**Sterile disposable 60 mL bottle assembly**

**Who and why**
- Drug makers take samples from closed processes, or add small volumes to them, without opening anything to the room.
- One use, then thrown away.

**What it must do**
- Hold 60 mL, marked every 10 mL, within 5% at the top mark.
- Fill or empty in a minute through one soft line, with the customer's pump at up to 1 bar.
- Leave no more than 2 mL in the bottle, standing upright.
- Let air in and out through a 0.22 µm sterile barrier that holds liquid back if the bottle tips.
- The line reaches 300 mm or more from the cap.
- One hand shuts the line with 60 N at most, for up to three days, and can reopen it.
- The line's end stays closed until use, and opens by hand with 20 N at most.
- Opening the cap must not twist the lines.

**What it must fit**
- Racks with 46 mm square pockets and 170 mm of standing height.
- Bottle and cap: 38-430 thread.
- Vent: luer lock on the open side for testing, luer slip on the bottle side (ISO 80369-7).
- Customer's male coupling, from its collar face: 11 mm stem; 7.8 mm groove from 2.7 to 5.8 mm; cone from 6.3 to 11.2 mm; 6.8 mm nose to 16 mm, with a 4 x 1.8 mm O-ring at 13.3 mm.
- Customer's crimp-and-cut tool: 7 mm round ferrule, wall 0.13 to 0.81 mm.

**Environment**
- Gamma sterilised at 25 to 40 kGy; wiped with 70% ethanol; used at 5 to 40 °C. The bottle itself must stand -40 to 70 °C.
- No adhesive in the liquid path.

**Business**
- 20,000 a year, mid-priced.
- The maker is a cleanroom plastics moulder. Assembly is by hand with bench jigs, and one tubing size is stocked: 3.2 mm bore, 6.4 mm outside.

**Design reasoning**

**What the loads are**

Sixty millilitres in a minute is 1 mL/s. In the 3.2 mm tubing that is 0.12 m/s, so half a metre of line loses about 0.2 kPa. Flow is easy; keeping joints tight and the line shut is harder. At 1 bar the pressure on a 7 mm seal pushes with 0.1 MPa x 38 mm² = 4 N. Hands load the parts more than the liquid does. Every material must also take 40 kGy and ethanol, which rules out acetal.

**Sixty millilitres in a 46 mm pocket**

I make the bottle square, 41.4 mm across with 2 mm walls. Its inner section is 1,385 mm². A round bottle with the same section would be 46 mm across and fill the whole pocket. The square one keeps 2.3 mm of room on each side and gives a flat face for the marks.

The marks allow for the tube standing in the liquid, which takes about 31 mm² of the section: 10,000 / 1,354 = 7.4 mm between marks. The top mark is 46.6 mm above the rack.

The inside is 37.4 mm wide but the throat only 18.5 mm, so no solid core could be withdrawn. The bottle is blown in PETG, which is clear, stands the irradiation and softens only near 80 °C. The mould parts over the corners, so every flat has draft, and a 1 mm push-up keeps the middle of the base off the rack.

**Air out, nothing in**

A rigid bottle without a vent would squeeze its air into the small room above the top mark. So one port carries liquid and the other air.

A filter inside the cap would save height. A stock 25 mm membrane needs a housing about 30 mm across, though, and the middle of the cap, which both ports must share, is only 25 mm. The filter therefore stands above the cap on 33 mm of tubing. Its top is 147 mm up.

The membrane is water-repellent PVDF on a polypropylene backing, specified for 40 kGy. Irradiation would weaken the more usual PTFE, and the backing alone is no sterile barrier. Twelve ribs on each side stand 0.15 mm clear of it, so they catch it under pressure without covering it in normal flow. The housing halves are polypropylene, welded in a shear joint, with a rim moulded over the seam.

**Opening the cap without winding up the lines**

A one-piece cap with ports would turn the lines two and a half times. I split it into a threaded ring and a port insert that the ring turns around. The insert's 34.6 mm flange passes the ring's 35 mm thread crest from below. Its 26.2 mm bead then snaps through a 25.4 mm hole, and lifts the insert when the ring is unscrewed.

The flange presses a 1.5 mm silicone gasket onto the bottle's rim. At the drawn height the gasket is squeezed by 0.3 mm, or 20%. Silicone grips the rim better than the ring grips the flange, so the insert stays still at first.

**The last two millilitres**

Each millimetre of liquid on the floor is about 1.4 mL. A straight rigid pipe would come down on the push-up, above the lowest liquid, and its length would have to be held closely. I use the soft tubing instead. It curls round and rests on the floor beside the push-up. An arch cut in its tip rises 1 mm, so the tip can't seal itself. Less the push-up and the rounded heel, about 1.1 mL remains.

All tubing is TPE, which lets less gas through than silicone. Three of the four outer joints have 4.15 mm barbs, which stretch the bore by 30%; the fourth is the filter's plain luer stem. Each of the four has a cable tie. The dip tube sits on a plain spigot, because that side of the insert must draw straight off its core.

**Shutting a soft tube with one thumb**

A screw clamp needs two hands. I choose a one-piece polypropylene clamp: a loop, an arm with a ridge, a stiff base with another ridge, and a toothed post.

The bore closes once the gap is under two tube walls, 3.2 mm. The fourth tooth leaves about 2.7 mm. There the tube pushes back with an estimated 53 N, and the lever reduces this to 53 x 13 / 26 = 27 N at the thumb. Bending the plastic and riding over the teeth roughly double it. A fifth tooth takes up creep when the line stays shut for days.

**A coupling that one hand can release**

The customer's male half has a groove, so a plate with a closed eye slides across the socket and drops into it. The eye catches 1.5 mm of the stem; 2 mm of travel leaves 0.5 mm to spare. Two separate hooks would need squeezing from both sides.

The spring gives 4.4 N/mm and is 1.1 mm compressed at rest: 4.4 x 1.1 = 5 N, rising to 4.4 x 3.1 = 14 N at the stop. It stands under the thumb pad, close behind the plate, so that it hardly tilts it.

Socket and plug are polycarbonate, stiff enough to hold the seal bore. The plug repeats the male half's profile and closes the line until use. The 7 mm bore squeezes its O-ring by 22%.

**Cutting the line for good**

The customer's tool takes a 7 mm ferrule. Annealed stainless tube with a 0.25 mm wall slides over the tubing with 0.1 mm of play, and light crimps at its ends keep it in place. At 20 mm long, each half keeps 10 mm to hold its tube end flat.

**Making 20,000 a year**

Cap, filter, clamp and coupling need nine injection moulds; whether this volume carries them is not yet known. The cap's core unscrews; slides free the barbs and the clamp's tube holes. Gaskets are die-cut from sheet, tubing is cut to length, and the latch spring is coiled. Membrane, O-ring and ties are bought.

**Order of assembly**

1. Seal the membrane into the filter base, weld on the top and mould the rim.
2. Snap the insert into the ring; fit gasket and dip tube.
3. Feed the dip tube through the neck and screw the ring down.
4. Fit vent tube and filter, then the transfer tube.
5. While the tube's end is free, slide on the sleeve, crimp its ends lightly and thread on the clamp.
6. Fit spring and latch to the socket, and push its barb into the tube.
7. Tighten the four ties, leak-test, insert the plug with its O-ring, then bag and irradiate.

**Check against the brief**

- **Volume:** to be tested. The top mark is at 60 mL by calculation, but walls 0.5 mm too thick would lose more than 5%.
- **Residue:** to be tested. About 1.1 mL stays if the soft tube lies as drawn, but a tip that rides up by 1 mm would leave more than 2 mL.
- **One-minute transfer:** met for the line, with under 1 kPa lost of 100 kPa. Air flow through the membrane is to be tested.
- **1 bar:** to be tested at the tube joints and at the crimped ends.
- **Sterile barrier:** 0.22 µm membrane specified; its integrity and its hold on liquid after irradiation are to be tested.
- **Reach:** met, about 390 mm of tubing.
- **Rack:** met. The cap is 43.3 mm across, the filter's rim reaches 22.2 mm from the axis, inside the pocket's 23 mm, and the whole assembly stands under 155 mm.
- **Clamp, 60 N and three days:** to be tested. I estimate 50 N at the fourth tooth and 60 N at the fifth, with no margin there. Treating the arm as rigid gives about 100 N. That would miss, so the bending must be worked out before release and the arm lengthened if need be. Reopening takes an estimated 20 N; whether the bore springs back after three days is to be tested.
- **Opening the line's end, 20 N:** met at the latch, 14 N from the spring plus a little friction. The O-ring's drag on the plug is to be tested, as is its seal until use.
- **Untwisted lines:** to be tested. The ring turns around the insert, but past 25° the gasket lets go and only the tubes hold it.
- **38-430 thread:** to be tested. Neck and cap are both drawn at 37.4 mm; the moulds must be cut to 37.2 mm on the neck and 37.6 mm in the cap to give play.
- **Luers, coupling and tool:** met in nominal sizes: luers 3.96 and 4.29 mm, socket bores 11.3 and 7 mm, sleeve 7 mm with a 0.25 mm wall.
- **Gamma and ethanol:** materials chosen for both; to be tested on finished assemblies. The PVDF membrane's heat seal to the base has still to be proved.
- **Temperature:** to be tested, the clamp at 40 °C and the bottle at -40 and 70 °C. Freezing of the lines is not covered.
- **No adhesive:** met.
- **Cost:** not costed. Moulds, parts and hand work must be priced first.

These weak spots stay open. The socket's barb narrows to 1.7 mm to keep some wall in the polycarbonate. The filter's luer stem has no barb and relies on its tie. Both need a pull test after irradiation. The neck is drawn with 2.2 mm under the thread root, but blowing may leave much less there, so the parison may have to be thicker. The plug's mould seam crosses its O-ring groove and must be polished flush. The O-ring passes the latch by only 0.1 mm, before the guide centres the plug, so it can brush the plate unless the latch is pressed. The latch must therefore be pressed when the plug goes in, too.

design.py (build123d, millimetres) builds the pieces and their assembly, and ends with product, the parts list, where each made piece names the folder of its shop programs. Its other words: bodies: what moves as one, the first standing still; joins: how the copies of a body hold; joints: a tree, each at 0 in the pose drawn; after: joints that move first; holds_by: the pair that keeps a setting, or hand, or load; lifted: off the floor for this move; stops: copies that meet at the end of a range; followers: pushed along until they touch; springs: their two ends; order: each copy with the way it comes from, and how far; show: about six seconds of the product at work; comes_out: pulls right out; slack: loose by nature, but captive; along: threaded on before the wire is fixed; in_place: wound, tied or threaded where it sits; limbs: a latch, tab or flap that bends as part of its piece; yearly: how many are made in a year; spec: the ratings, loads, sizes and flows of such a product; aside: pushed off its place meanwhile.

FILE: design.py
"""60 mL single-use bottle assembly: two-port cap, vent filter, and a transfer line with crimp sleeve, pinch clamp and plugged coupling."""
from math import atan, degrees, radians, tan

from build123d import *


# Bottle
BODY, CORNER, WALL, HEEL = 41.4, 6, 2, 4
SHOULDER_Z, SHOULDER_SLOPE, SHOULDER_BLEND = 52, 32, 4
PUSH_UP_D, PUSH_UP = 21, 1
WAIST_D, BEAD_D, BEAD_Z, BEAD_H = 22.5, 29.5, 63.5, 2.1
# The 38-430 buttress thread is 37.2 on the neck and 37.6 in the cap; both are drawn plain at one size
NECK_D, NECK_PITCH, THREAD_DEPTH, NECK_TURNS = 37.4, 4.23, 1.2, 2.5
FLARE_Z, THREAD_Z, LIP_D, NECK_BORE, RIM_Z = 70.8, 72, 34, 30.6, 91.3  # inside the cap the neck widens from its waist to the thread
ROOT_D, THREAD_TOP = NECK_D - 2 * THREAD_DEPTH, THREAD_Z + NECK_TURNS * NECK_PITCH
TICKS, TICK_Z, TICK_PITCH, TICK_X = 6, 9.6, 7.4, -7.5  # one for each 10 mL, with the dip tube in place
TICK_LENGTH, TICK_W, TICK_DEPTH = 4.2, 0.6, 0.35

# Cap ring, port insert and gasket
CAP_D, CAP_TOP_D, CAP_H, CAP_Z, CEILING = 43.3, 42, 28.5, 67.5, 2
BAND, FLUTES, FLUTE_R, FLUTE_DEPTH = 9, 30, 2.8, 0.65
CAP_TOP = CAP_Z + CAP_H
NECK_THREAD = {"male": True, "d": NECK_D, "pitch": NECK_PITCH, "depth": THREAD_DEPTH, "from": [0, 0, THREAD_TOP], "to": [0, 0, THREAD_Z]}
CAP_THREAD = {"male": False, "d": NECK_D, "pitch": NECK_PITCH, "depth": THREAD_DEPTH, "from": [0, 0, THREAD_Z - CAP_Z], "to": [0, 0, THREAD_TOP - CAP_Z + 1.5]}
BOSS_D, BOSS_H, BOSS_BEAD_D, INSERT_WALL, PLAY = 25, 3, 26.2, 1.8, 0.2
FLANGE_D, FLANGE_H, SEAT_CONE, SPIGOT_D, SPIGOT_H = 34.6, 1.5, 0.2, 28.2, 3
PORT_X, PAD_D, PAD_H = 7, 9, 1
PORT_Z = CAP_TOP + BOSS_H + PAD_H
GASKET_D, GASKET_BORE, GASKET_H = 33.6, 27.5, 1.5  # 70 Shore A, drawn free; it is 34.2 across on the spigot, and 3 N m on the cap squeeze it 20 to 25%
GASKET_Z = CAP_TOP - CEILING - FLANGE_H - GASKET_H

# Tubing, barbs and ties
TUBE_D, TUBE_BORE = 6.4, 3.2  # drawn at its free size also where barbs stretch it and ties and sleeve squeeze it
BARB_ROOT, BARB_NECK, BARB_CREST, BARB_TIP, BARB_LENGTH, BARB_CONE = 4.1, 3.5, 4.15, 3.1, 9.5, 4
BARB_BORE, THROAT, DIP_STEM = 2.25, 2, 4
SOCKET_BORE = 1.7  # under its crest the socket's barb needs a thicker wall in polycarbonate
TIE_BORE, TIE_T, TIE_W, TIE_HEAD, TIE_AT = 6.2, 1, 2.5, 4.5, 2.8
VENT_LENGTH = 33
SLEEVE_D, SLEEVE_WALL, SLEEVE_LENGTH, SLEEVE_AT = 7, 0.25, 20, 27.2
CRIMP, CRIMP_LENGTH = 0.15, 1  # the sleeve slides on with a bore of 6.5; in place, both ends are lightly crimped onto the tube
# Corners of each tube's centre line, and the radius at each
DIP_Z = CAP_TOP + BOSS_H - INSERT_WALL
DIP_PATH = [(PORT_X, 0, DIP_Z), (PORT_X, 0, 81), (5.3, 0, 67), (5.3, 0, 46.5), (-20, -7, 15), (-4.2, -13, 1)]
DIP_RADII = [30, 30, 24, 15]
NOTCH_D, NOTCH_AT = 25, (-6, -12.3, WALL + 1)  # an arched cut lays the dip tube's mouth on the floor and keeps it open; 1.1 mL stay behind
LINE_PATH = [(PORT_X, 0, PORT_Z), (PORT_X, 0, 114), (27.5, -7.5, 150.5), (65, -45.5, 146.5), (85, -73.5, 114.5), (92.5, -82, 73),
             (78.5, -68.5, 29.5), (48.5, -67.5, 8.5), (4.5, -64, 1.9), (-69, -66, 8.9)]
LINE_RADII = [19, 41, 46, 32, 60, 42, 48, 170]

# Vent filter; z = 0 is the middle of the membrane
FILTER_Z, RIM_D, RIM_H, RIM_BORE = 137.5, 30.3, 5.5, 25.2
HOUSING_D, HOUSING_H, CHAMBER_D, CHAMBER_H, STEP_H = 28, 1.7, 22, 0.7, 1
WELD_D, WELD_Z, COLLAPSE = 26.1, 0.25, 0.4  # shear joint: the top's spigot melts the base's ledge down until its flange lands
MEMBRANE_D, MEMBRANE_T, PINCH, SEAT_D = 25, 0.2, 0.16, 25.6  # the membrane is heat-sealed to the base
RIBS, RIB_W, RIB_H = 12, 0.7, 0.45  # they stand 0.15 clear of the membrane
LUER_TAPER, LUER_MOUTH, LUER_TIP = 0.06, 4.29, 3.96  # ISO 80369-7 luer: female lock above, male slip below
HUB_D, HUB_Z, LUG_D, LUG_W, LUG_H, STEM_Z = 6.3, 9.2, 7.78, 3, 1, -12.5

# Pinch clamp; x runs along the tube, the origin lies between the ridges
CLAMP_W, CLAMP_T, CLAMP_DRAFT, JAW_GAP, CLAMP_AT = 16, 2.4, 0.6, 6.9, 34.8
BASE_T, BASE_RUN_OUT = 3.5, 1  # the base is thickened to keep the squeeze, and thins out into loop and knee, which bend
LOOP_AT, LOOP_R, ARM_ANGLE, ARM_LENGTH = (-8, 2.2), 10.8, 29.5, 25.3
KNEE_X, KNEE_R, POST_ANGLE, POST_LENGTH = 14.5, 6.5, 16, 20.8
TEETH, TOOTH_PITCH, TOOTH_H, BEAK = 5, 1.7, 0.8, 3
LOOP_EYE, POST_EYE = (3.2, 10, 7.2), (1.3, 10, 7.2)
RIDGE_SPAN, ARM_PIVOT = (3.5, 18.5), (-13, 1.5)
ARM_SHUT, ARM_LAST = 21.5, 24.7  # the fourth click shuts the line with 50 N; the fifth is for a line that stays shut for days, and takes up creep
POST_PIVOT, POST_HELD, POST_FREE = (19.8, -0.5), 3.3, 8

# Coupling; x runs from the socket's face toward the tube, the latch slides along z
COLLAR_D, COLLAR_LENGTH, BARREL_D, RING_D, SOCKET_LENGTH = 20, 7, 12.6, 14, 19.3
REAR_RINGS, RING_W = (15.6, 18.4), 1.4
SLOT_X, SLOT_T, SLOT_W, CHEEK_Z, DECK_Z, FIT = 3, 2.5, 14.8, 3, 6.7, 0.15
STEM_D, SEAL_D, GROOVE_D, NOSE_X, END_PLAY = 11, 7, 7.8, 16, 0.3
CONE_X, SEAL_X = 6.3, 11.2  # the plug's cone of 23 degrees, which cams the latch aside
O_RING_BORE, O_RING_CORD, O_RING_X, GLAND_D, GLAND_W = 4, 1.8, 13.3, 4.2, 2.4  # ISO 3601, squeezed 22%; it passes the latch without touching
PLUG_COLLAR_D, GRIP_D, GRIP_END_D, GRIP_LENGTH = 15, 10, 14.3, 15.3
PAD_Z, PAD_END, LATCH_TRAVEL, LATCH_BARB, COUPLING_ROLL = 14.6, 15.8, 2, 0.4, 32
HOOD_R, HOOD_WALL, HOOD_FALL, HOOD_END_R = 4, 1.5, 0.6, 5.5
# The spring stands under the pad, right behind the plate, so that it can't cock it: 5 N at rest, 11.5 N as the plug comes free
SPRING_X, SPRING_D, SPRING_WIRE, SPRING_COILS, SPRING_LENGTH, SPRING_FREE = 8.2, 5, 0.6, 3, 6.2, 7.3
STOP_X, EYE_D, EYE_TOP, CATCH, TONGUE_W, TONGUE_Z = 10.8, 11.4, 9, 1.5, 7, -7.5
PLATE_FRONT, PLATE_BACK, PLATE_W = SLOT_X + FIT, SLOT_X + SLOT_T - FIT, SLOT_W - 0.4

UP = (Align.CENTER, Align.CENTER, Align.MIN)


def turned(points, axis=Axis.Z):
    """A solid of revolution from (radius, place along the axis) corners."""
    with BuildPart() as solid:
        with BuildSketch(Plane.XZ):
            Polygon(*[p if axis == Axis.Z else p[::-1] for p in points], align=None)
        revolve(axis=axis)
    return solid.part


def barb(root):
    """Outline of a hose barb for 3.2 mm bore, from its root to its tip; the stem thickens toward the root, where it is bent most."""
    tip = root + BARB_LENGTH
    crest = tip - BARB_CONE
    return [(BARB_ROOT / 2 + 0.3, root), (BARB_ROOT / 2, root + 0.3), (BARB_NECK / 2, crest), (BARB_CREST / 2, crest), (BARB_NECK / 2 + 0.05, tip - 0.5), (BARB_TIP / 2, tip)]


def bottle_form(inset):
    """The bottle's outside, or with inset = WALL the room in it."""
    slope = tan(radians(SHOULDER_SLOPE))
    cone = [(r, SHOULDER_Z + (BODY / 2 - r) * slope) for r in (BODY, WAIST_D / 2)]
    # The neck is thick under its thread: its bore runs straight from the mouth into the funnel above the waist
    bore = [(NECK_BORE / 2 + inset, z) for z in (FLARE_Z, RIM_Z + 10)]
    neck = [(ROOT_D / 2, FLARE_Z), (NECK_D / 2, THREAD_Z), (NECK_D / 2, THREAD_TOP), (LIP_D / 2, THREAD_TOP + 1.5), (LIP_D / 2, RIM_Z + 10)]
    with BuildPart() as round_form:
        with BuildSketch(Plane.XZ) as outline:
            Polygon((BODY, -5), *cone, (WAIST_D / 2, BEAD_Z + BEAD_H), *(bore if inset else neck), (-5, RIM_Z + 10), (-5, -5), align=None)
            fillet(outline.vertices().sort_by_distance((*cone[1], 0))[0], SHOULDER_BLEND)
            if inset:
                offset(amount=-inset, kind=Kind.INTERSECTION)
            split(bisect_by=Plane.YZ)
        revolve(axis=Axis.Z)
    with BuildPart() as form:
        with BuildSketch(Plane.XY.offset(inset)):
            RectangleRounded(BODY - 2 * inset, BODY - 2 * inset, CORNER - inset)
        extrude(amount=RIM_Z + 5 - inset)
        add(round_form.part, mode=Mode.INTERSECT)
        shoulder = [e for e in form.edges() if 40 < e.bounding_box().min.Z and e.bounding_box().max.Z < SHOULDER_Z + 0.5]
        fillet(shoulder, SHOULDER_BLEND - inset)
        fillet(form.edges().group_by(Axis.Z)[0], HEEL - inset)
        dome = (PUSH_UP_D ** 2 / 4 + PUSH_UP ** 2) / (2 * PUSH_UP)
        with Locations((0, 0, PUSH_UP - dome)):
            Sphere(dome + inset, mode=Mode.SUBTRACT)
    return form.part


def bottle_outside():
    with BuildPart() as outside:
        add(bottle_form(0))
        with BuildSketch(Plane.XZ):
            with Locations((0, BEAD_Z)):
                SlotOverall(BEAD_D, BEAD_H)
            split(bisect_by=Plane.YZ)
        revolve(axis=Axis.Z)
        with Locations(*[(TICK_X, -BODY / 2, TICK_Z + k * TICK_PITCH) for k in range(TICKS)]):
            Box(TICK_LENGTH, 2 * TICK_DEPTH, TICK_W, mode=Mode.SUBTRACT)
    return outside.part


def make_bottle():
    with BuildPart() as bottle:
        add(bottle_outside())
        add(bottle_form(WALL), mode=Mode.SUBTRACT)
        split(bisect_by=Plane.XY.offset(RIM_Z), keep=Keep.BOTTOM)
    return bottle.part


def make_cap_ring():
    hole, seat, thread, ceiling = BOSS_D / 2 + PLAY, FLANGE_D / 2 + PLAY, NECK_D / 2, CAP_H - CEILING
    start, end = CAP_THREAD["from"][2], CAP_THREAD["to"][2]
    skirt = [(CAP_D / 2, 0), (CAP_TOP_D / 2, CAP_H)]
    shoulder = [(hole, CAP_H), (hole, ceiling + SEAT_CONE), (seat, ceiling)]
    bore = [(seat + 0.2, end + 1.5), (thread, end), (thread, start), (thread + 0.3, start - 0.5), (thread + 0.5, 0)]
    with BuildPart() as ring:
        add(turned(skirt + shoulder + bore))
        # Grip flutes above the plain band, parallel to the drafted skirt
        lean = (CAP_D - CAP_TOP_D) / 2 / CAP_H
        with BuildSketch(Plane.XY.offset(BAND)):
            with PolarLocations(CAP_D / 2 - lean * BAND + FLUTE_R - FLUTE_DEPTH, FLUTES):
                Circle(FLUTE_R)
        extrude(amount=CAP_H, taper=-degrees(atan(lean)), mode=Mode.SUBTRACT)
    return ring.part


def make_port_insert():
    """z = 0 is the top of the cap ring, which turns between the flange and the snap bead."""
    boss, hollow, under = BOSS_D / 2, BOSS_D / 2 - INSERT_WALL, BOSS_H - INSERT_WALL
    seal = -CEILING - FLANGE_H
    pad = BOSS_H + PAD_H
    low, tip = under - BARB_LENGTH, pad + BARB_LENGTH
    bead, rim, spigot = BOSS_BEAD_D / 2, FLANGE_D / 2, SPIGOT_D / 2
    crown = [(0, BOSS_H), (boss - 0.1, BOSS_H - 0.3), (bead, 0.8), (bead, 0.5), (boss, PLAY)]
    flange = [(boss, SEAT_CONE - CEILING), (rim, -CEILING), (rim, seal)]
    gasket_seat = [(spigot, seal), (spigot, seal - SPIGOT_H), (spigot - 1.3, seal - SPIGOT_H), (spigot - 1.5, seal)]
    inside = [(hollow + 0.1, seal), (hollow, under), (0, under)]
    with BuildPart() as insert:
        add(turned(crown + flange + gasket_seat + inside))
        with Locations((-PORT_X, 0), (PORT_X, 0)):
            add(turned([(0, BOSS_H - 0.5), (PAD_D / 2, BOSS_H - 0.5), (PAD_D / 2 - 0.2, pad - 0.15), *barb(pad), (0, tip)]))
        with Locations((PORT_X, 0)):  # Plain spigot, which stretches the dip tube by a quarter and draws straight out of the core
            add(turned([(0, low), (BARB_TIP / 2, low), (DIP_STEM / 2, low + 1.5), (BARB_CREST / 2, under), (0, under)]))
        with Locations((-PORT_X, 0), (PORT_X, 0)):
            add(turned([(0, low), (BARB_BORE / 2, low), (THROAT / 2, under), (BARB_BORE / 2, tip), (0, tip)]), mode=Mode.SUBTRACT)
    return insert.part


def make_gasket():
    with BuildPart() as gasket:
        with BuildSketch():
            Circle(GASKET_D / 2)
            Circle(GASKET_BORE / 2, mode=Mode.SUBTRACT)
        extrude(amount=GASKET_H)
    return gasket.part


def tubing(corners, radii):
    """A length of soft tubing, as it lies."""
    with BuildPart() as tube:
        with BuildLine():
            FilletPolyline(*corners, radius=radii)
        with BuildSketch(Plane(corners[0], z_dir=Vector(corners[1]) - Vector(corners[0]))):
            Circle(TUBE_D / 2)
            Circle(TUBE_BORE / 2, mode=Mode.SUBTRACT)
        sweep()
    return tube.part


def dip_notch():
    """The axis of the arched cut: level, and square to the tube's last leg."""
    across = (Vector(DIP_PATH[-1]) - Vector(DIP_PATH[-2])).cross(Vector(0, 0, 1))
    return Plane(Vector(NOTCH_AT) - Vector(0, 0, NOTCH_D / 2), z_dir=across)


def make_dip_tube():
    with BuildPart() as tube:
        add(tubing(DIP_PATH, DIP_RADII))
        with Locations(dip_notch()):
            Cylinder(NOTCH_D / 2, 2 * TUBE_D, mode=Mode.SUBTRACT)
    return tube.part


def make_transfer_tube():
    return tubing(LINE_PATH, LINE_RADII)


def make_vent_tube():
    with BuildPart() as tube:
        Cylinder(TUBE_D / 2, VENT_LENGTH, align=UP)
        Hole(TUBE_BORE / 2)
    return tube.part


def make_crimp_sleeve():
    end = SLEEVE_LENGTH / 2
    half = [(SLEEVE_D / 2, end - 2 * CRIMP_LENGTH), (SLEEVE_D / 2 - CRIMP, end - CRIMP_LENGTH), (SLEEVE_D / 2 - CRIMP, end)]
    outside = [(r, -z) for r, z in half[::-1]] + half
    return turned(outside + [(r - SLEEVE_WALL, z) for r, z in outside[::-1]])


def make_cable_tie():
    """Drawn tight, with its tail cut off at the head."""
    with BuildPart() as tie:
        with Locations((TIE_BORE / 2 + TIE_T + TIE_HEAD / 2 - 0.3, 0)):
            Box(TIE_HEAD, TIE_HEAD - 0.5, TIE_HEAD)
            fillet(tie.edges().filter_by(Axis.Y), 1.3)
            Box(TIE_T, TIE_HEAD + 0.5, TIE_W)
        Cylinder(TIE_BORE / 2 + TIE_T, TIE_W)
        Hole(TIE_BORE / 2)
    return tie.part


def filter_ribs(side):
    """Radial ribs that back the membrane under pressure and leave the middle open."""
    with BuildPart() as ribs:
        with BuildSketch(Plane.XY.offset(side * CHAMBER_H)):
            with PolarLocations(CHAMBER_D / 4 + 2, RIBS):
                Rectangle(CHAMBER_D / 2 - 3.5, RIB_W)
        extrude(amount=-side * RIB_H)
    return ribs.part


def filter_joint(side, weld):
    """Outline of a housing half's flange, from its outer face over the weld and the membrane's seat into the chamber."""
    return [(HOUSING_D / 2, side * HOUSING_H), (HOUSING_D / 2, STEP_H), *weld, (CHAMBER_D / 2, side * PINCH / 2), (CHAMBER_D / 2, side * CHAMBER_H)]


def make_filter_base(welded=True):
    """As moulded, a lead-in centres the top on a ledge; as welded, the ledge's melt fills the lead-in and the trap round the membrane."""
    root = LUER_TIP - LUER_TAPER * (STEM_Z + HOUSING_H)
    luer = [(BARB_BORE / 2 + 0.25, -CHAMBER_H), (BARB_BORE / 2, STEM_Z), (LUER_TIP / 2, STEM_Z), (root / 2, -HOUSING_H)]
    spigot, seat, ledge = WELD_D / 2, SEAT_D / 2, WELD_Z + COLLAPSE
    if welded:
        weld = [(spigot, STEP_H), (spigot, WELD_Z), (seat - 0.2, WELD_Z), (seat - 0.2, -PINCH / 2)]
    else:
        weld = [(spigot + 0.2, STEP_H), (spigot + 0.05, ledge + 0.1), (seat, ledge - 0.05), (seat, -PINCH / 2)]
    with BuildPart() as base:
        add(turned(luer + filter_joint(-1, weld)))
        add(filter_ribs(-1))
    return base.part


def make_filter_top():
    throat = LUER_MOUTH - LUER_TAPER * (HUB_Z - CHAMBER_H)
    luer = [(throat / 2, CHAMBER_H), (LUER_MOUTH / 2, HUB_Z), (HUB_D / 2, HUB_Z)]
    crown = [(HUB_D / 2 + 0.1, HOUSING_H + 0.4), (RIM_BORE / 2 - 1, HOUSING_H)]
    weld = [(WELD_D / 2, STEP_H), (WELD_D / 2, WELD_Z), (MEMBRANE_D / 2, WELD_Z), (MEMBRANE_D / 2 - 0.2, PINCH / 2)]  # the step inside the spigot traps the melt
    with BuildPart() as top:
        add(turned(luer + crown + filter_joint(1, weld)))
        add(filter_ribs(1))
        with BuildSketch(Plane.XY.offset(HUB_Z)):  # Lock lugs
            Circle(LUG_D / 2)
            Rectangle(LUG_D, LUG_W, mode=Mode.INTERSECT)
            Circle(HUB_D / 2 - 0.5, mode=Mode.SUBTRACT)
        extrude(amount=-LUG_H)
    return top.part


def make_membrane():
    with BuildPart() as membrane:
        Cylinder(MEMBRANE_D / 2, MEMBRANE_T)
    return membrane.part


def make_filter_rim():
    with BuildPart() as rim:
        Cylinder(RIM_D / 2, RIM_H)
        chamfer(rim.edges().filter_by(GeomType.CIRCLE), 0.3)
        Cylinder(HOUSING_D / 2, 2 * HOUSING_H, mode=Mode.SUBTRACT)
        Hole(RIM_BORE / 2)
    return rim.part


# The arm's frame starts on the loop, the post's on the knee; x runs along each, on its outer face
BASE_Y = LOOP_AT[1] - LOOP_R
ARM = Pos(*LOOP_AT) * Rot(Z=ARM_ANGLE) * Pos(0, LOOP_R)
KNEE_AT = (KNEE_X, BASE_Y + KNEE_R)
POST = Pos(*KNEE_AT) * Rot(Z=90 + POST_ANGLE) * Pos(0, -KNEE_R)


def on(frame, *points):
    return [(frame * Pos(*p)).position for p in points]


def clamp_outline():
    t, jaw, first, tab = CLAMP_T, JAW_GAP / 2, POST_LENGTH - 1.5, POST_LENGTH - 8.5
    # The beak ends in a lip that turns up, so that the load draws it into the tooth
    beak = [(ARM_LENGTH - BEAK, 0), (ARM_LENGTH - 1.2, 0.9 - t), (ARM_LENGTH, 0.9 - t), (ARM_LENGTH, 0.5 - t), (ARM_LENGTH - 0.7, -t)]
    release_tab = [(tab, 0), (tab, -0.3), (POST_LENGTH - 1.5, -0.3), (POST_LENGTH, -0.8), (POST_LENGTH, 1.2)]
    rack = [(first - k * TOOTH_PITCH - land, t - 0.3 + rise) for k in range(TEETH) for land, rise in ((0, TOOTH_H), (0, 0), (0.45, 0))]
    with BuildSketch() as outline:
        with BuildLine():
            arm = Polyline(*on(ARM, (0, 0), *beak, (0, -t)))
            post = Polyline(*on(POST, (0, 0), *release_tab, *rack, (first - TEETH * TOOTH_PITCH, t), (0, t)))
            for end in (0, 1):
                y, run_out = BASE_Y + end * BASE_T, end * BASE_RUN_OUT
                base = Line((LOOP_AT[0] - run_out, y), (KNEE_X + run_out / 2, y))
                TangentArc(base @ 0, arm @ end, tangent=(-1, 0))
                TangentArc(base @ 1, post @ end, tangent=(1, 0))
        make_face()
        # The two ridges that pinch the tube, rounded at crest and root
        Polygon(*on(ARM, (RIDGE_SPAN[1], -t / 2), (RIDGE_SPAN[0], -t / 2)), (-0.6, jaw), (0.6, jaw), align=None)
        Polygon((-5.5, BASE_Y + t), (3.5, BASE_Y + t), (0, -jaw), (-1.2, -jaw), align=None)
        fillet(outline.vertices().filter_by(lambda v: abs(v.X) < 2 and abs(v.Y) < jaw + 1), 0.7)
        fillet(outline.vertices().filter_by(lambda v: 1.2 < abs(v.X) < 4.5 and abs(v.Y) > jaw + 1.5 and v.Y < 19), 1.5)
        fillet(outline.vertices().sort_by_distance(*on(ARM, (RIDGE_SPAN[0], -t)))[0], 1.2)
    return outline.sketch


def clamp_eye(side):
    """The opening for the tube: side -1 in the loop, 1 in the post."""
    start, y, length, width = {-1: (LOOP_AT[0] - 4, *LOOP_EYE), 1: (KNEE_X, *POST_EYE)}[side]
    with BuildPart() as eye:
        with BuildSketch(Plane.YZ.offset(start)):
            with Locations((y, 0)):
                SlotOverall(length, width)
        extrude(amount=side * 30, taper=-1)
    return eye.part


def make_pinch_clamp():
    with BuildPart() as clamp:
        extrude(clamp_outline(), CLAMP_W / 2, dir=(0, 0, 1))
        draft(clamp.faces().filter_by(lambda f: abs(f.normal_at().Z) < 0.5), Plane.XY, CLAMP_DRAFT)
        mirror(about=Plane.XY)
        add([clamp_eye(-1), clamp_eye(1)], mode=Mode.SUBTRACT)
        for side in (1, -1):  # Both ridges are cored from both sides, down to a web
            with BuildSketch(Plane.XY.offset(side * CLAMP_T / 2)) as pocket:
                Polygon(*on(ARM, (RIDGE_SPAN[1] - 2.2, -CLAMP_T), (RIDGE_SPAN[0] + 2.4, -CLAMP_T)), (-0.4, JAW_GAP / 2 + 1.8), align=None)
                Polygon((-2.6, BASE_Y + 2), (1.4, BASE_Y + 2), (-0.6, -JAW_GAP / 2 - 1.2), align=None)
                fillet(pocket.vertices(), 0.6)
            extrude(amount=side * CLAMP_W / 2, taper=-1, mode=Mode.SUBTRACT)
    return clamp.part


def socket_bore():
    """Lead-in, guide, cone and seal bore for the plug, then the passage through the barb"""
    guide, seal, tip = STEM_D / 2 + FIT, SEAL_D / 2, SOCKET_LENGTH + BARB_LENGTH
    passage = [(THROAT / 2, NOSE_X + 1.7), (SOCKET_BORE / 2, tip - BARB_CONE), (SOCKET_BORE / 2 + 0.04, tip)]
    return turned([(0, 0), (guide + 0.6, 0), (guide + 0.07, 0.6), (guide, CONE_X + 0.3), (seal + 0.03, SEAL_X + 0.3),
                   (seal - 0.03, NOSE_X + 0.4), *passage, (0, tip)], Axis.X)


def make_socket():
    collar, barrel, ring, half = COLLAR_D / 2, BARREL_D / 2, RING_D / 2, RING_W / 2
    head = [(0, 0), (collar - 0.5, 0), (collar, 0.5), (collar, COLLAR_LENGTH - 0.4), (DECK_Z + 0.3, COLLAR_LENGTH), (barrel, COLLAR_LENGTH + 1.5)]
    rings = [p for x in REAR_RINGS for p in ((barrel, x - half - 0.2), (ring, x - half), (ring, x + half), (barrel, x + half + 0.2))]
    with BuildPart() as socket:
        add(turned(head + rings[:-1] + barb(SOCKET_LENGTH) + [(0, SOCKET_LENGTH + BARB_LENGTH)], Axis.X))
        with Locations((SLOT_X + SLOT_T / 2, 0, DECK_Z)):  # Deck on which the latch stops
            Box(COLLAR_LENGTH, COLLAR_D, collar, align=(Align.MIN, Align.CENTER, Align.MIN), mode=Mode.SUBTRACT)
        # The latch's slot is wider below the axis, where the latch's barbs catch
        for way, width in ((1, SLOT_W), (-1, SLOT_W + 2 * (LATCH_BARB + 0.2))):
            with BuildSketch():
                with Locations((SLOT_X + SLOT_T / 2, 0)):
                    Rectangle(SLOT_T, width)
            extrude(amount=way * collar, taper=-0.6, mode=Mode.SUBTRACT)
            with BuildSketch(Plane.XY.offset(way * CHEEK_Z)):
                with Locations((SLOT_X + SLOT_T / 2, 0)):
                    Rectangle(SLOT_T + 0.1, COLLAR_D)
            extrude(amount=way * collar, taper=-0.6, mode=Mode.SUBTRACT)
        with BuildSketch():  # Second stop, under the middle of the thumb pad, and the spring's seat
            with Locations((STOP_X, 0)):
                Rectangle(RING_W, PLATE_W)
                Rectangle(STOP_X - COLLAR_LENGTH + 0.5, SPRING_D + 1, align=(Align.MAX, Align.CENTER))
        extrude(amount=DECK_Z, taper=1)
        with BuildSketch(Plane.XY.offset(DECK_Z)):  # Peg inside the spring
            with Locations((SPRING_X, 0)):
                Circle(SPRING_D / 2 - SPRING_WIRE - 0.1)
        extrude(amount=1.5, taper=10)
        add(socket_bore(), mode=Mode.SUBTRACT)
    return socket.part


def make_thumb_latch():
    half, eye = PLATE_W / 2, EYE_D / 2
    centre, skirt_z, ceiling = eye - STEM_D / 2 + CATCH, DECK_Z + LATCH_TRAVEL, DECK_Z + SPRING_LENGTH

    def hood(x, top, inside):
        with BuildSketch(Plane.YZ.offset(x)) as section:
            with Locations((0, skirt_z)):
                Rectangle(PLATE_W - (PAD_Z - top) / 2, top - skirt_z, align=(Align.CENTER, Align.MIN))
                fillet(section.vertices().group_by(Axis.Y)[-1], HOOD_R)
            with Locations((0, skirt_z)):
                RectangleRounded(PLATE_W - 2 * HOOD_WALL + inside, 2 * (ceiling - skirt_z) + inside, HOOD_R - HOOD_WALL, mode=Mode.SUBTRACT)
        return section.sketch

    with BuildPart() as latch:
        # Thumb pad with its skirts, rounded at the rear
        loft([hood(PLATE_BACK, PAD_Z, 0), hood(PAD_END, PAD_Z - HOOD_FALL, 0.3)])
        with BuildSketch(Plane.XZ) as side:
            with Locations((0, skirt_z)):
                Rectangle(PAD_END, PAD_Z, align=Align.MIN)
            fillet(side.vertices().sort_by_distance((PAD_END, skirt_z, 0))[0], HOOD_END_R - 1)
        extrude(amount=PLATE_W, both=True, mode=Mode.INTERSECT)
        with BuildSketch():
            RectangleRounded(2 * PAD_END, PLATE_W + 0.2, HOOD_END_R)
        extrude(amount=2 * PAD_Z, mode=Mode.INTERSECT)
        # Plate: its closed eye lies in the plug's groove; the eye's sides spring in, and their barbs keep the latch in the socket
        with BuildSketch(Plane.YZ.offset(PLATE_FRONT)) as plate:
            with Locations((0, centre)):
                Rectangle(PLATE_W, PAD_Z - centre, align=(Align.CENTER, Align.MIN))
                fillet(plate.vertices().group_by(Axis.Y)[-1], HOOD_R)
                Circle(half)
            with Locations((0, TONGUE_Z)):  # The tongue bears on the slot's wall when the plug is pulled
                RectangleRounded(TONGUE_W, half, 1.5, align=(Align.CENTER, Align.MIN))
            hook = SLOT_W / 2 + LATCH_BARB
            Polygon((-hook, 0), (-hook, -0.5), (2 - half, -3.2), (half - 2, -3.2), (hook, -0.5), (hook, 0), align=None)
            with Locations((0, centre)):
                Circle(eye, mode=Mode.SUBTRACT)
                Rectangle(EYE_D, EYE_TOP - centre, align=(Align.CENTER, Align.MIN), mode=Mode.SUBTRACT)
            fillet(plate.vertices().filter_by_position(Axis.Y, EYE_TOP - 0.1, EYE_TOP + 0.1), 2.5)
        extrude(amount=PLATE_BACK - PLATE_FRONT)
        # Lead-in for the plug's cone
        add(turned([(0, PLATE_FRONT), (GROOVE_D / 2 + 0.7, PLATE_FRONT), (GROOVE_D / 2, PLATE_FRONT + 1.6), (0, PLATE_FRONT + 1.6)], Axis.X), mode=Mode.SUBTRACT)
        with BuildSketch(Plane.YZ.offset(PLATE_BACK)):  # Two ribs, between which the spring's top sits
            with Locations(*[(side * (SPRING_D / 2 + 0.6), ceiling - 0.3) for side in (1, -1)]):
                Rectangle(1, 1.6)
        extrude(amount=SPRING_D + 1, taper=1)
    return latch.part


def make_latch_spring():
    with BuildPart() as spring:
        Cylinder(SPRING_D / 2, SPRING_LENGTH, align=UP)
        Hole(SPRING_D / 2 - SPRING_WIRE)
    return spring.part


def make_plug():
    stem, nose, groove, grip, collar = STEM_D / 2, SEAL_D / 2 - 0.1, GROOVE_D / 2, GRIP_D / 2, PLUG_COLLAR_D / 2
    end, flare, root, half = -GRIP_LENGTH, GRIP_END_D / 2, GLAND_D / 2, GLAND_W / 2
    front, shoulder = SLOT_X - END_PLAY, SLOT_X + SLOT_T + END_PLAY
    stop = [(grip, end + 8), (grip, -1.6), (collar, -1.5), (collar, -0.1), (stem, 0)]
    lock = [(stem, front), (groove, front), (groove, shoulder), (stem, shoulder), (stem, CONE_X), (nose, SEAL_X)]
    gland = [(nose, O_RING_X - half), (root, O_RING_X - half), (root, O_RING_X + half), (nose, O_RING_X + half)]
    tip = [(nose, NOSE_X - 0.6), (nose - 0.6, NOSE_X - 0.2), (0, NOSE_X)]
    hollow = [(0, NOSE_X - 1.6), (0.95, NOSE_X - 1.6), (1, SEAL_X), (2.3, 8), (2.5, 2.5), (grip - 1.9, 0), (grip - 1.7, end + 8)]
    with BuildPart() as plug:
        with BuildSketch(Plane.XZ):
            with BuildLine():
                side = Polyline(*[(x, r) for r, x in stop + lock + gland + tip + hollow])
                lip = Polyline((end + 1, flare), (end, flare - 0.2), (end, flare - 1.7))
                TangentArc(side @ 0, lip @ 0, tangent=(-1, 0))
                TangentArc(side @ 1, lip @ 1, tangent=(-1, 0.03))
            make_face()
        revolve(axis=Axis.X)
    return plug.part


def make_o_ring():
    with BuildPart() as ring:
        Torus((O_RING_BORE + O_RING_CORD) / 2, O_RING_CORD / 2, rotation=(0, 90, 0))
    return ring.part


# Where the parts sit on the transfer tube
CORNERS = [Vector(p) for p in LINE_PATH]
LEGS = [(b - a).normalized() for a, b in zip(CORNERS, CORNERS[1:])]
SLEEVE = Plane(CORNERS[3] + LEGS[3] * SLEEVE_AT, z_dir=LEGS[3]).location
CLAMP = Plane(CORNERS[5] + LEGS[5] * CLAMP_AT, x_dir=-LEGS[5], z_dir=LEGS[6].cross(LEGS[5])).location
COUPLING = Plane(CORNERS[-1], x_dir=-LEGS[-1], z_dir=LEGS[-1].cross(Vector(0, -1, 0))).location * Rot(X=COUPLING_ROLL) * Pos(-SOCKET_LENGTH, 0, 0)
FILTER = Pos(-PORT_X, 0, FILTER_Z)
TIES = [Pos(-PORT_X, 0, PORT_Z + TIE_AT) * Rot(Z=180), Pos(-PORT_X, 0, FILTER_Z + STEM_Z + TIE_W - 0.8) * Rot(Z=195), Pos(PORT_X, 0, PORT_Z + TIE_AT) * Rot(Z=90),
        COUPLING * Pos(SOCKET_LENGTH + TIE_AT, 0, 0) * Rot(X=-COUPLING_ROLL) * Rot(Y=-90)]

if __name__ == "__main__":
    tie = make_cable_tie()
    assembly = Compound(children=[
        Location() * make_bottle(),  # Bottle-1
        Pos(0, 0, CAP_Z) * make_cap_ring(),  # Cap ring-1
        Pos(0, 0, CAP_TOP) * make_port_insert(),  # Port insert-1
        Pos(0, 0, GASKET_Z) * make_gasket(),  # Gasket-1
        Location() * make_dip_tube(),  # Dip tube-1
        Pos(-PORT_X, 0, PORT_Z) * make_vent_tube(),  # Vent tube-1
        FILTER * make_filter_base(),  # Filter base-1
        FILTER * make_membrane(),  # Membrane-1
        FILTER * make_filter_top(),  # Filter top-1
        FILTER * make_filter_rim(),  # Filter rim-1
        Location() * make_transfer_tube(),  # Transfer tube-1
        SLEEVE * make_crimp_sleeve(),  # Crimp sleeve-1
        CLAMP * make_pinch_clamp(),  # Pinch clamp-1
        COUPLING * make_socket(),  # Socket-1
        COUPLING * Pos(SPRING_X, 0, DECK_Z) * make_latch_spring(),  # Latch spring-1
        COUPLING * make_thumb_latch(),  # Thumb latch-1
        COUPLING * make_plug(),  # Plug-1
        COUPLING * Pos(O_RING_X, 0, 0) * make_o_ring(),  # O-ring-1
        *[place * tie for place in TIES],  # Cable tie
    ])


def made(name, material, finish, **more):
    return {name: {"folder": name.lower().replace(" ", "_"), "material": material, "finish": finish, **more}}


def spot(frame, *point):
    return tuple((frame * Pos(*point)).position)


def way(frame, *direction):
    return tuple((frame * Pos(*direction)).position - frame.position)


CAP_GRIP = [0, -CAP_TOP_D / 2, (CAP_Z + BAND + CAP_TOP) / 2]
HOSE = {"tube": TUBE_D, "flexible": True}
PLUG_OUT, CAP_OFF = NOSE_X + 1, 360 * (THREAD_TOP + 0.5 - CAP_Z) / NECK_PITCH

product = {
    "name": "60 mL single-use bottle assembly with two-port cap",
    "yearly": 20000,
    "pieces": {
        **made("Bottle", "PETG", "clear", threads=[NECK_THREAD]),
        **made("Cap ring", "PP medical", "white plastic", threads=[CAP_THREAD]),
        **made("Port insert", "PP medical", "#f1ede6 plastic"),
        **made("Gasket", "silicone", "white rubber"),
        **made("Dip tube", "TPE", "translucent white plastic", **HOSE),
        **made("Vent tube", "TPE", "clear #f4f4f2 plastic", **HOSE),
        **made("Transfer tube", "TPE", "clear #f4f4f2 plastic", **HOSE),
        **made("Filter base", "PP medical", "#f3eeee plastic", set=True),
        **made("Filter top", "PP medical", "#f3eeee plastic"),
        **made("Filter rim", "PP medical", "#d8141e plastic"),
        **made("Crimp sleeve", "stainless steel 316", "stainless steel"),
        **made("Pinch clamp", "PP medical", "white plastic"),
        **made("Socket", "PC", "clear #d5e3f7 plastic"),
        **made("Thumb latch", "PP medical", "white plastic"),
        **made("Latch spring", "stainless steel 304", "stainless steel"),
        **made("Plug", "PC", "clear #d5e3f7 plastic"),
        "Membrane": {"bought": "hydrophobic PVDF filter membrane on PP backing, 25 mm, 0.22 um, rated for 40 kGy gamma", "material": "PVDF", "finish": "white plastic", "grams": 0.05},
        "O-ring": {"bought": "silicone O-ring 4 x 1.8, 70 Shore A", "material": "silicone", "finish": "white rubber", "grams": 0.05},
        "Cable tie": {"bought": "nylon cable tie 2.5 x 100", "material": "PA6", "finish": "#ece8e2 plastic", "grams": 0.15},
    },
    "bodies": {
        "bottle": ["Bottle-1"],
        "ring": ["Cap ring-1"],
        "lines": ["Port insert-1", "Gasket-1", "Dip tube-1", "Vent tube-1", "Filter base-1", "Membrane-1", "Filter top-1", "Filter rim-1", "Transfer tube-1",
                  "Crimp sleeve-1", "Socket-1", "Cable tie-1", "Cable tie-2", "Cable tie-3", "Cable tie-4"],
        "clamp": ["Pinch clamp-1"],
        "latch": ["Thumb latch-1", "Latch spring-1"],
        "plug": ["Plug-1", "O-ring-1"],
    },
    "joins": [
        ["Gasket-1", "Port insert-1", "press"], ["Dip tube-1", "Port insert-1", "press"], ["Vent tube-1", "Port insert-1", "press"],
        ["Transfer tube-1", "Port insert-1", "press"], ["Filter base-1", "Vent tube-1", "press"], ["Socket-1", "Transfer tube-1", "press"],
        # The membrane's backing is heat-sealed, and the halves are welded by ultrasound
        ["Membrane-1", "Filter base-1", "weld"], ["Filter top-1", "Filter base-1", "weld"], ["Filter rim-1", "Filter base-1", "overmould"], ["Filter rim-1", "Filter top-1", "overmould"],
        ["Crimp sleeve-1", "Transfer tube-1", "crimp"], ["Port insert-1", "Cap ring-1", "snap"], ["Thumb latch-1", "Socket-1", "snap"],
        ["Cable tie-1", "Vent tube-1", "clamp"], ["Cable tie-2", "Vent tube-1", "clamp"], ["Cable tie-3", "Transfer tube-1", "clamp"], ["Cable tie-4", "Transfer tube-1", "clamp"],
    ],
    "joints": [
        # The thread lets go after 2.5 turns and the rest of the range is a straight lift. For cap and swivel a hand holds the bottle, and the soft line stays on the bench
        {"name": "cap", "type": "screw", "on": "bottle", "moves": "ring", "at": [0, 0, CAP_Z], "axis": [0, 0, 1], "pitch": NECK_PITCH, "range": [0, CAP_OFF], "comes_out": True, "lifted": True},
        {"name": "swivel", "type": "hinge", "on": "ring", "moves": "lines", "at": [0, 0, CAP_TOP], "axis": [0, 0, 1], "after": {"cap": 90}, "lifted": True},
        {"name": "shift", "type": "slide", "on": "lines", "moves": "clamp", "at": spot(CLAMP, 0, 0, 0), "axis": way(CLAMP, 1, 0, 0), "range": [0, 10], "slack": True, "holds_by": "hand"},
        {"name": "latch", "type": "slide", "on": "lines", "moves": "latch", "at": spot(COUPLING, SLOT_X, 0, 0), "axis": way(COUPLING, 0, 0, -1), "range": [0, LATCH_TRAVEL]},
        # The latch is pressed only to pull the plug; going in, the plug's cone cams it aside
        {"name": "plug", "type": "slide", "on": "lines", "moves": "plug", "at": spot(COUPLING, 0, 0, 0), "axis": way(COUPLING, -1, 0, 0), "range": [0, PLUG_OUT],
         "after": {"latch": LATCH_TRAVEL}, "comes_out": True, "holds_by": ["O-ring-1", "Socket-1"]},
    ],
    "stops": [{"joint": "latch", "at": 0, "between": ["Thumb latch-1", "Socket-1"]}, {"joint": "latch", "at": LATCH_TRAVEL, "between": ["Thumb latch-1", "Socket-1"]},
              {"joint": "plug", "at": 0, "between": ["Plug-1", "Socket-1"]}],
    "limbs": [
        # Loop, base and post bend all along, not about one point: under the tube's load the ridges stand 2.7 apart at the fourth click and 2.25 at the fifth
        {"name": "arm", "of": "Pinch clamp-1", "box": [[-20, ARM_PIVOT[1], -CLAMP_W], [11.6, 26, CLAMP_W]],
         "at": spot(CLAMP, *ARM_PIVOT, 0), "axis": way(CLAMP, 0, 0, -1), "range": [0, ARM_LAST]},
        {"name": "post", "of": "Pinch clamp-1", "box": [[11.8, POST_PIVOT[1], -CLAMP_W], [22, 22, CLAMP_W]],
         "at": spot(CLAMP, *POST_PIVOT, 0), "axis": way(CLAMP, 0, 0, -1), "range": [0, POST_FREE]},
    ],
    "followers": [{"joint": "post", "between": ["post", "arm"], "toward": -1}],
    "springs": [{"copy": "Latch spring-1", "from": ["lines", spot(COUPLING, SPRING_X, 0, DECK_Z)], "to": ["latch", spot(COUPLING, SPRING_X, 0, DECK_Z + SPRING_LENGTH)]}],
    "order": [
        {"group": "filter", "steps": [
            {"put": ["Filter base-1"]},
            {"put": ["Membrane-1"], "from": [0, 0, 1], "travel": 10},
            {"put": ["Filter top-1"], "from": [0, 0, 1], "travel": 10},
            {"put": ["Filter rim-1"], "from": [0, 0, 1], "travel": 15}]},  # moulded in place, not pushed on
        {"group": "cap", "steps": [
            {"put": ["Cap ring-1"]},
            {"put": ["Port insert-1"], "from": [0, 0, -1], "travel": 45},
            {"put": ["Gasket-1"], "from": [0, 0, -1], "travel": 30},
            {"put": ["Dip tube-1"], "from": [0, 0, -1], "travel": 32}]},
        {"put": ["Bottle-1"]},
        {"put": ["@cap"], "from": [0, 0, 1], "travel": 95},  # the dip tube straightens through the neck, and the ring is screwed down
        {"put": ["Vent tube-1"], "from": [0, 0, 1], "travel": 15},
        {"put": ["@filter"], "from": [0, 0, 1], "travel": 15},
        {"put": ["Transfer tube-1"], "from": [0, 0, 1], "travel": 12},
        {"put": ["Crimp sleeve-1"], "along": "Transfer tube-1"},
        {"put": ["Pinch clamp-1"], "along": "Transfer tube-1"},
        {"group": "socket", "steps": [
            {"put": ["Socket-1"]},
            {"put": ["Latch spring-1"], "from": way(COUPLING, 0, 0, 1), "travel": 10},
            {"put": ["Thumb latch-1"], "from": way(COUPLING, 0, 0, 1), "travel": 22}]},
        {"put": ["@socket"], "from": way(COUPLING, -1, 0, 0), "travel": 12},
        {"put": ["Cable tie-1", "Cable tie-2", "Cable tie-3", "Cable tie-4"], "in_place": "tied"},
        {"group": "plug", "steps": [{"put": ["Plug-1"]}, {"put": ["O-ring-1"], "from": way(COUPLING, 1, 0, 0), "travel": 6}]},
        {"put": ["@plug"], "from": way(COUPLING, -1, 0, 0), "travel": PLUG_OUT, "aside": {"Thumb latch-1": way(COUPLING, 0, 0, -LATCH_TRAVEL)}},
    ],
    "spec": {
        "mates": [["Bottle-1", "38-430 neck"], ["Cap ring-1", "38-430 cap"], ["Filter top-1", "luer female lock"], ["Filter base-1", "luer male"]],
        "wetted": ["Bottle-1", "Gasket-1", "Port insert-1", "Dip tube-1", "Transfer tube-1", "Socket-1", "Plug-1", "O-ring-1"],
        "meets": ["water", "ethanol"], "range_c": [-40, 70], "bar": 1,  # the temperatures are the bottle's and the pressure is the line's; the bottle is vented
        "flows": [
            {"of": "water", "bar": 1, "bore": SOCKET_BORE, "in": spot(COUPLING, NOSE_X + 1, 0, 0), "out": NOTCH_AT, "open": {"arm": 0}, "shut": {"arm": ARM_SHUT}},
            {"of": "air", "bar": 0.1, "bore": THROAT, "in": [0, 0, RIM_Z - 10], "out": spot(FILTER, 0, 0, -CHAMBER_H)},  # and on through the membrane's pores
        ],
        "acts": [
            {"act": "close the pinch clamp", "joint": "arm", "from": 0, "to": ARM_SHUT, "grip": "Pinch clamp-1", "at": spot(CLAMP * ARM, ARM_LENGTH - BEAK - 1, 0, 0),
             "hold": "Transfer tube-1", "by": ["arm", "post", ["Pinch clamp-1", "Transfer tube-1"]],
             "curve": [[0, 0], [11.8, 13], [14.8, 25], [15.2, 21], [18, 38], [18.4, 32], [21.2, 50], [ARM_SHUT, 43]], "source": "worked"},
            {"act": "press the thumb latch", "joint": "latch", "from": 0, "to": LATCH_TRAVEL, "grip": "Thumb latch-1", "at": spot(COUPLING, 9, 0, PAD_Z - 0.2),
             "hold": "Socket-1", "by": ["Latch spring-1"], "curve": [[0, 5], [CATCH, 12], [LATCH_TRAVEL, 14]], "source": "worked"},
            {"act": "pull the plug", "joint": "plug", "from": 0, "to": PLUG_OUT, "grip": "Plug-1", "at": spot(COUPLING, -GRIP_LENGTH / 2, 0, 0),
             "hold": "Socket-1", "by": [["O-ring-1", "Socket-1"]], "curve": [[0, 0], [0.3, 6], [1.8, 4], [3, 0.5], [PLUG_OUT, 0]], "source": "worked"},
            {"act": "push the plug or mate in", "joint": "plug", "from": PLUG_OUT, "to": 0, "grip": "Plug-1", "at": spot(COUPLING, -GRIP_LENGTH, 0, GRIP_END_D / 2 - 1),
             "hold": "Socket-1", "by": [["O-ring-1", "Socket-1"], ["Plug-1", "Thumb latch-1"], "Latch spring-1"],
             "curve": [[PLUG_OUT, 0], [5.2, 0], [5, 6], [3, 10], [1.8, 17], [0.6, 10], [0.4, 4], [0, 4]], "source": "worked"},
            {"act": "release the pinch clamp", "joint": "post", "from": POST_HELD, "to": POST_FREE, "grip": "Pinch clamp-1", "at": spot(CLAMP * POST, POST_LENGTH - 1, 0, 0),
             "hold": "Transfer tube-1", "by": ["post"], "curve": [[POST_HELD, 12], [6.3, 20], [POST_FREE, 12]], "source": "worked"},
            {"act": "crimp and cut the sleeve", "mate": "crimping and cutting tool", "grip": "Crimp sleeve-1", "at": spot(SLEEVE, 0, 0, 0), "hold": "Transfer tube-1",
             "by": ["yielding of the sleeve"], "curve": [[0, 0], [3, 60], [5, 180], [6.5, 250], [SLEEVE_D, 0]], "source": "usual, at the tool's handles"},
            {"act": "screw cap open", "joint": "cap", "from": 0, "to": CAP_OFF, "grip": "Cap ring-1", "at": CAP_GRIP, "hold": "Bottle-1",
             "by": [["Gasket-1", "Bottle-1"], ["Cap ring-1", "Bottle-1"]], "curve": [[0, 1500], [25, 60], [360 * NECK_TURNS, 20], [CAP_OFF, 0]], "source": "usual"},
            {"act": "screw cap close", "joint": "cap", "from": CAP_OFF, "to": 0, "grip": "Cap ring-1", "at": CAP_GRIP, "hold": "Bottle-1",
             "by": [["Gasket-1", "Bottle-1"], ["Cap ring-1", "Bottle-1"]], "curve": [[CAP_OFF, 0], [360 * NECK_TURNS, 20], [25, 60], [0, 3000]], "source": "usual"},
        ],
    },
    "show": [
        {"move": {"arm": ARM_SHUT}, "seconds": 1}, {"move": {"latch": LATCH_TRAVEL}, "seconds": 0.5}, {"move": {"plug": PLUG_OUT}, "seconds": 1},
        {"move": {"plug": 0}, "seconds": 1}, {"move": {"latch": 0, "arm": 0}, "seconds": 0.7},
        {"move": {"cap": 360, "swivel": -360}, "seconds": 1.2}, {"move": {"cap": 0, "swivel": 0}, "seconds": 1.2},
    ],
}
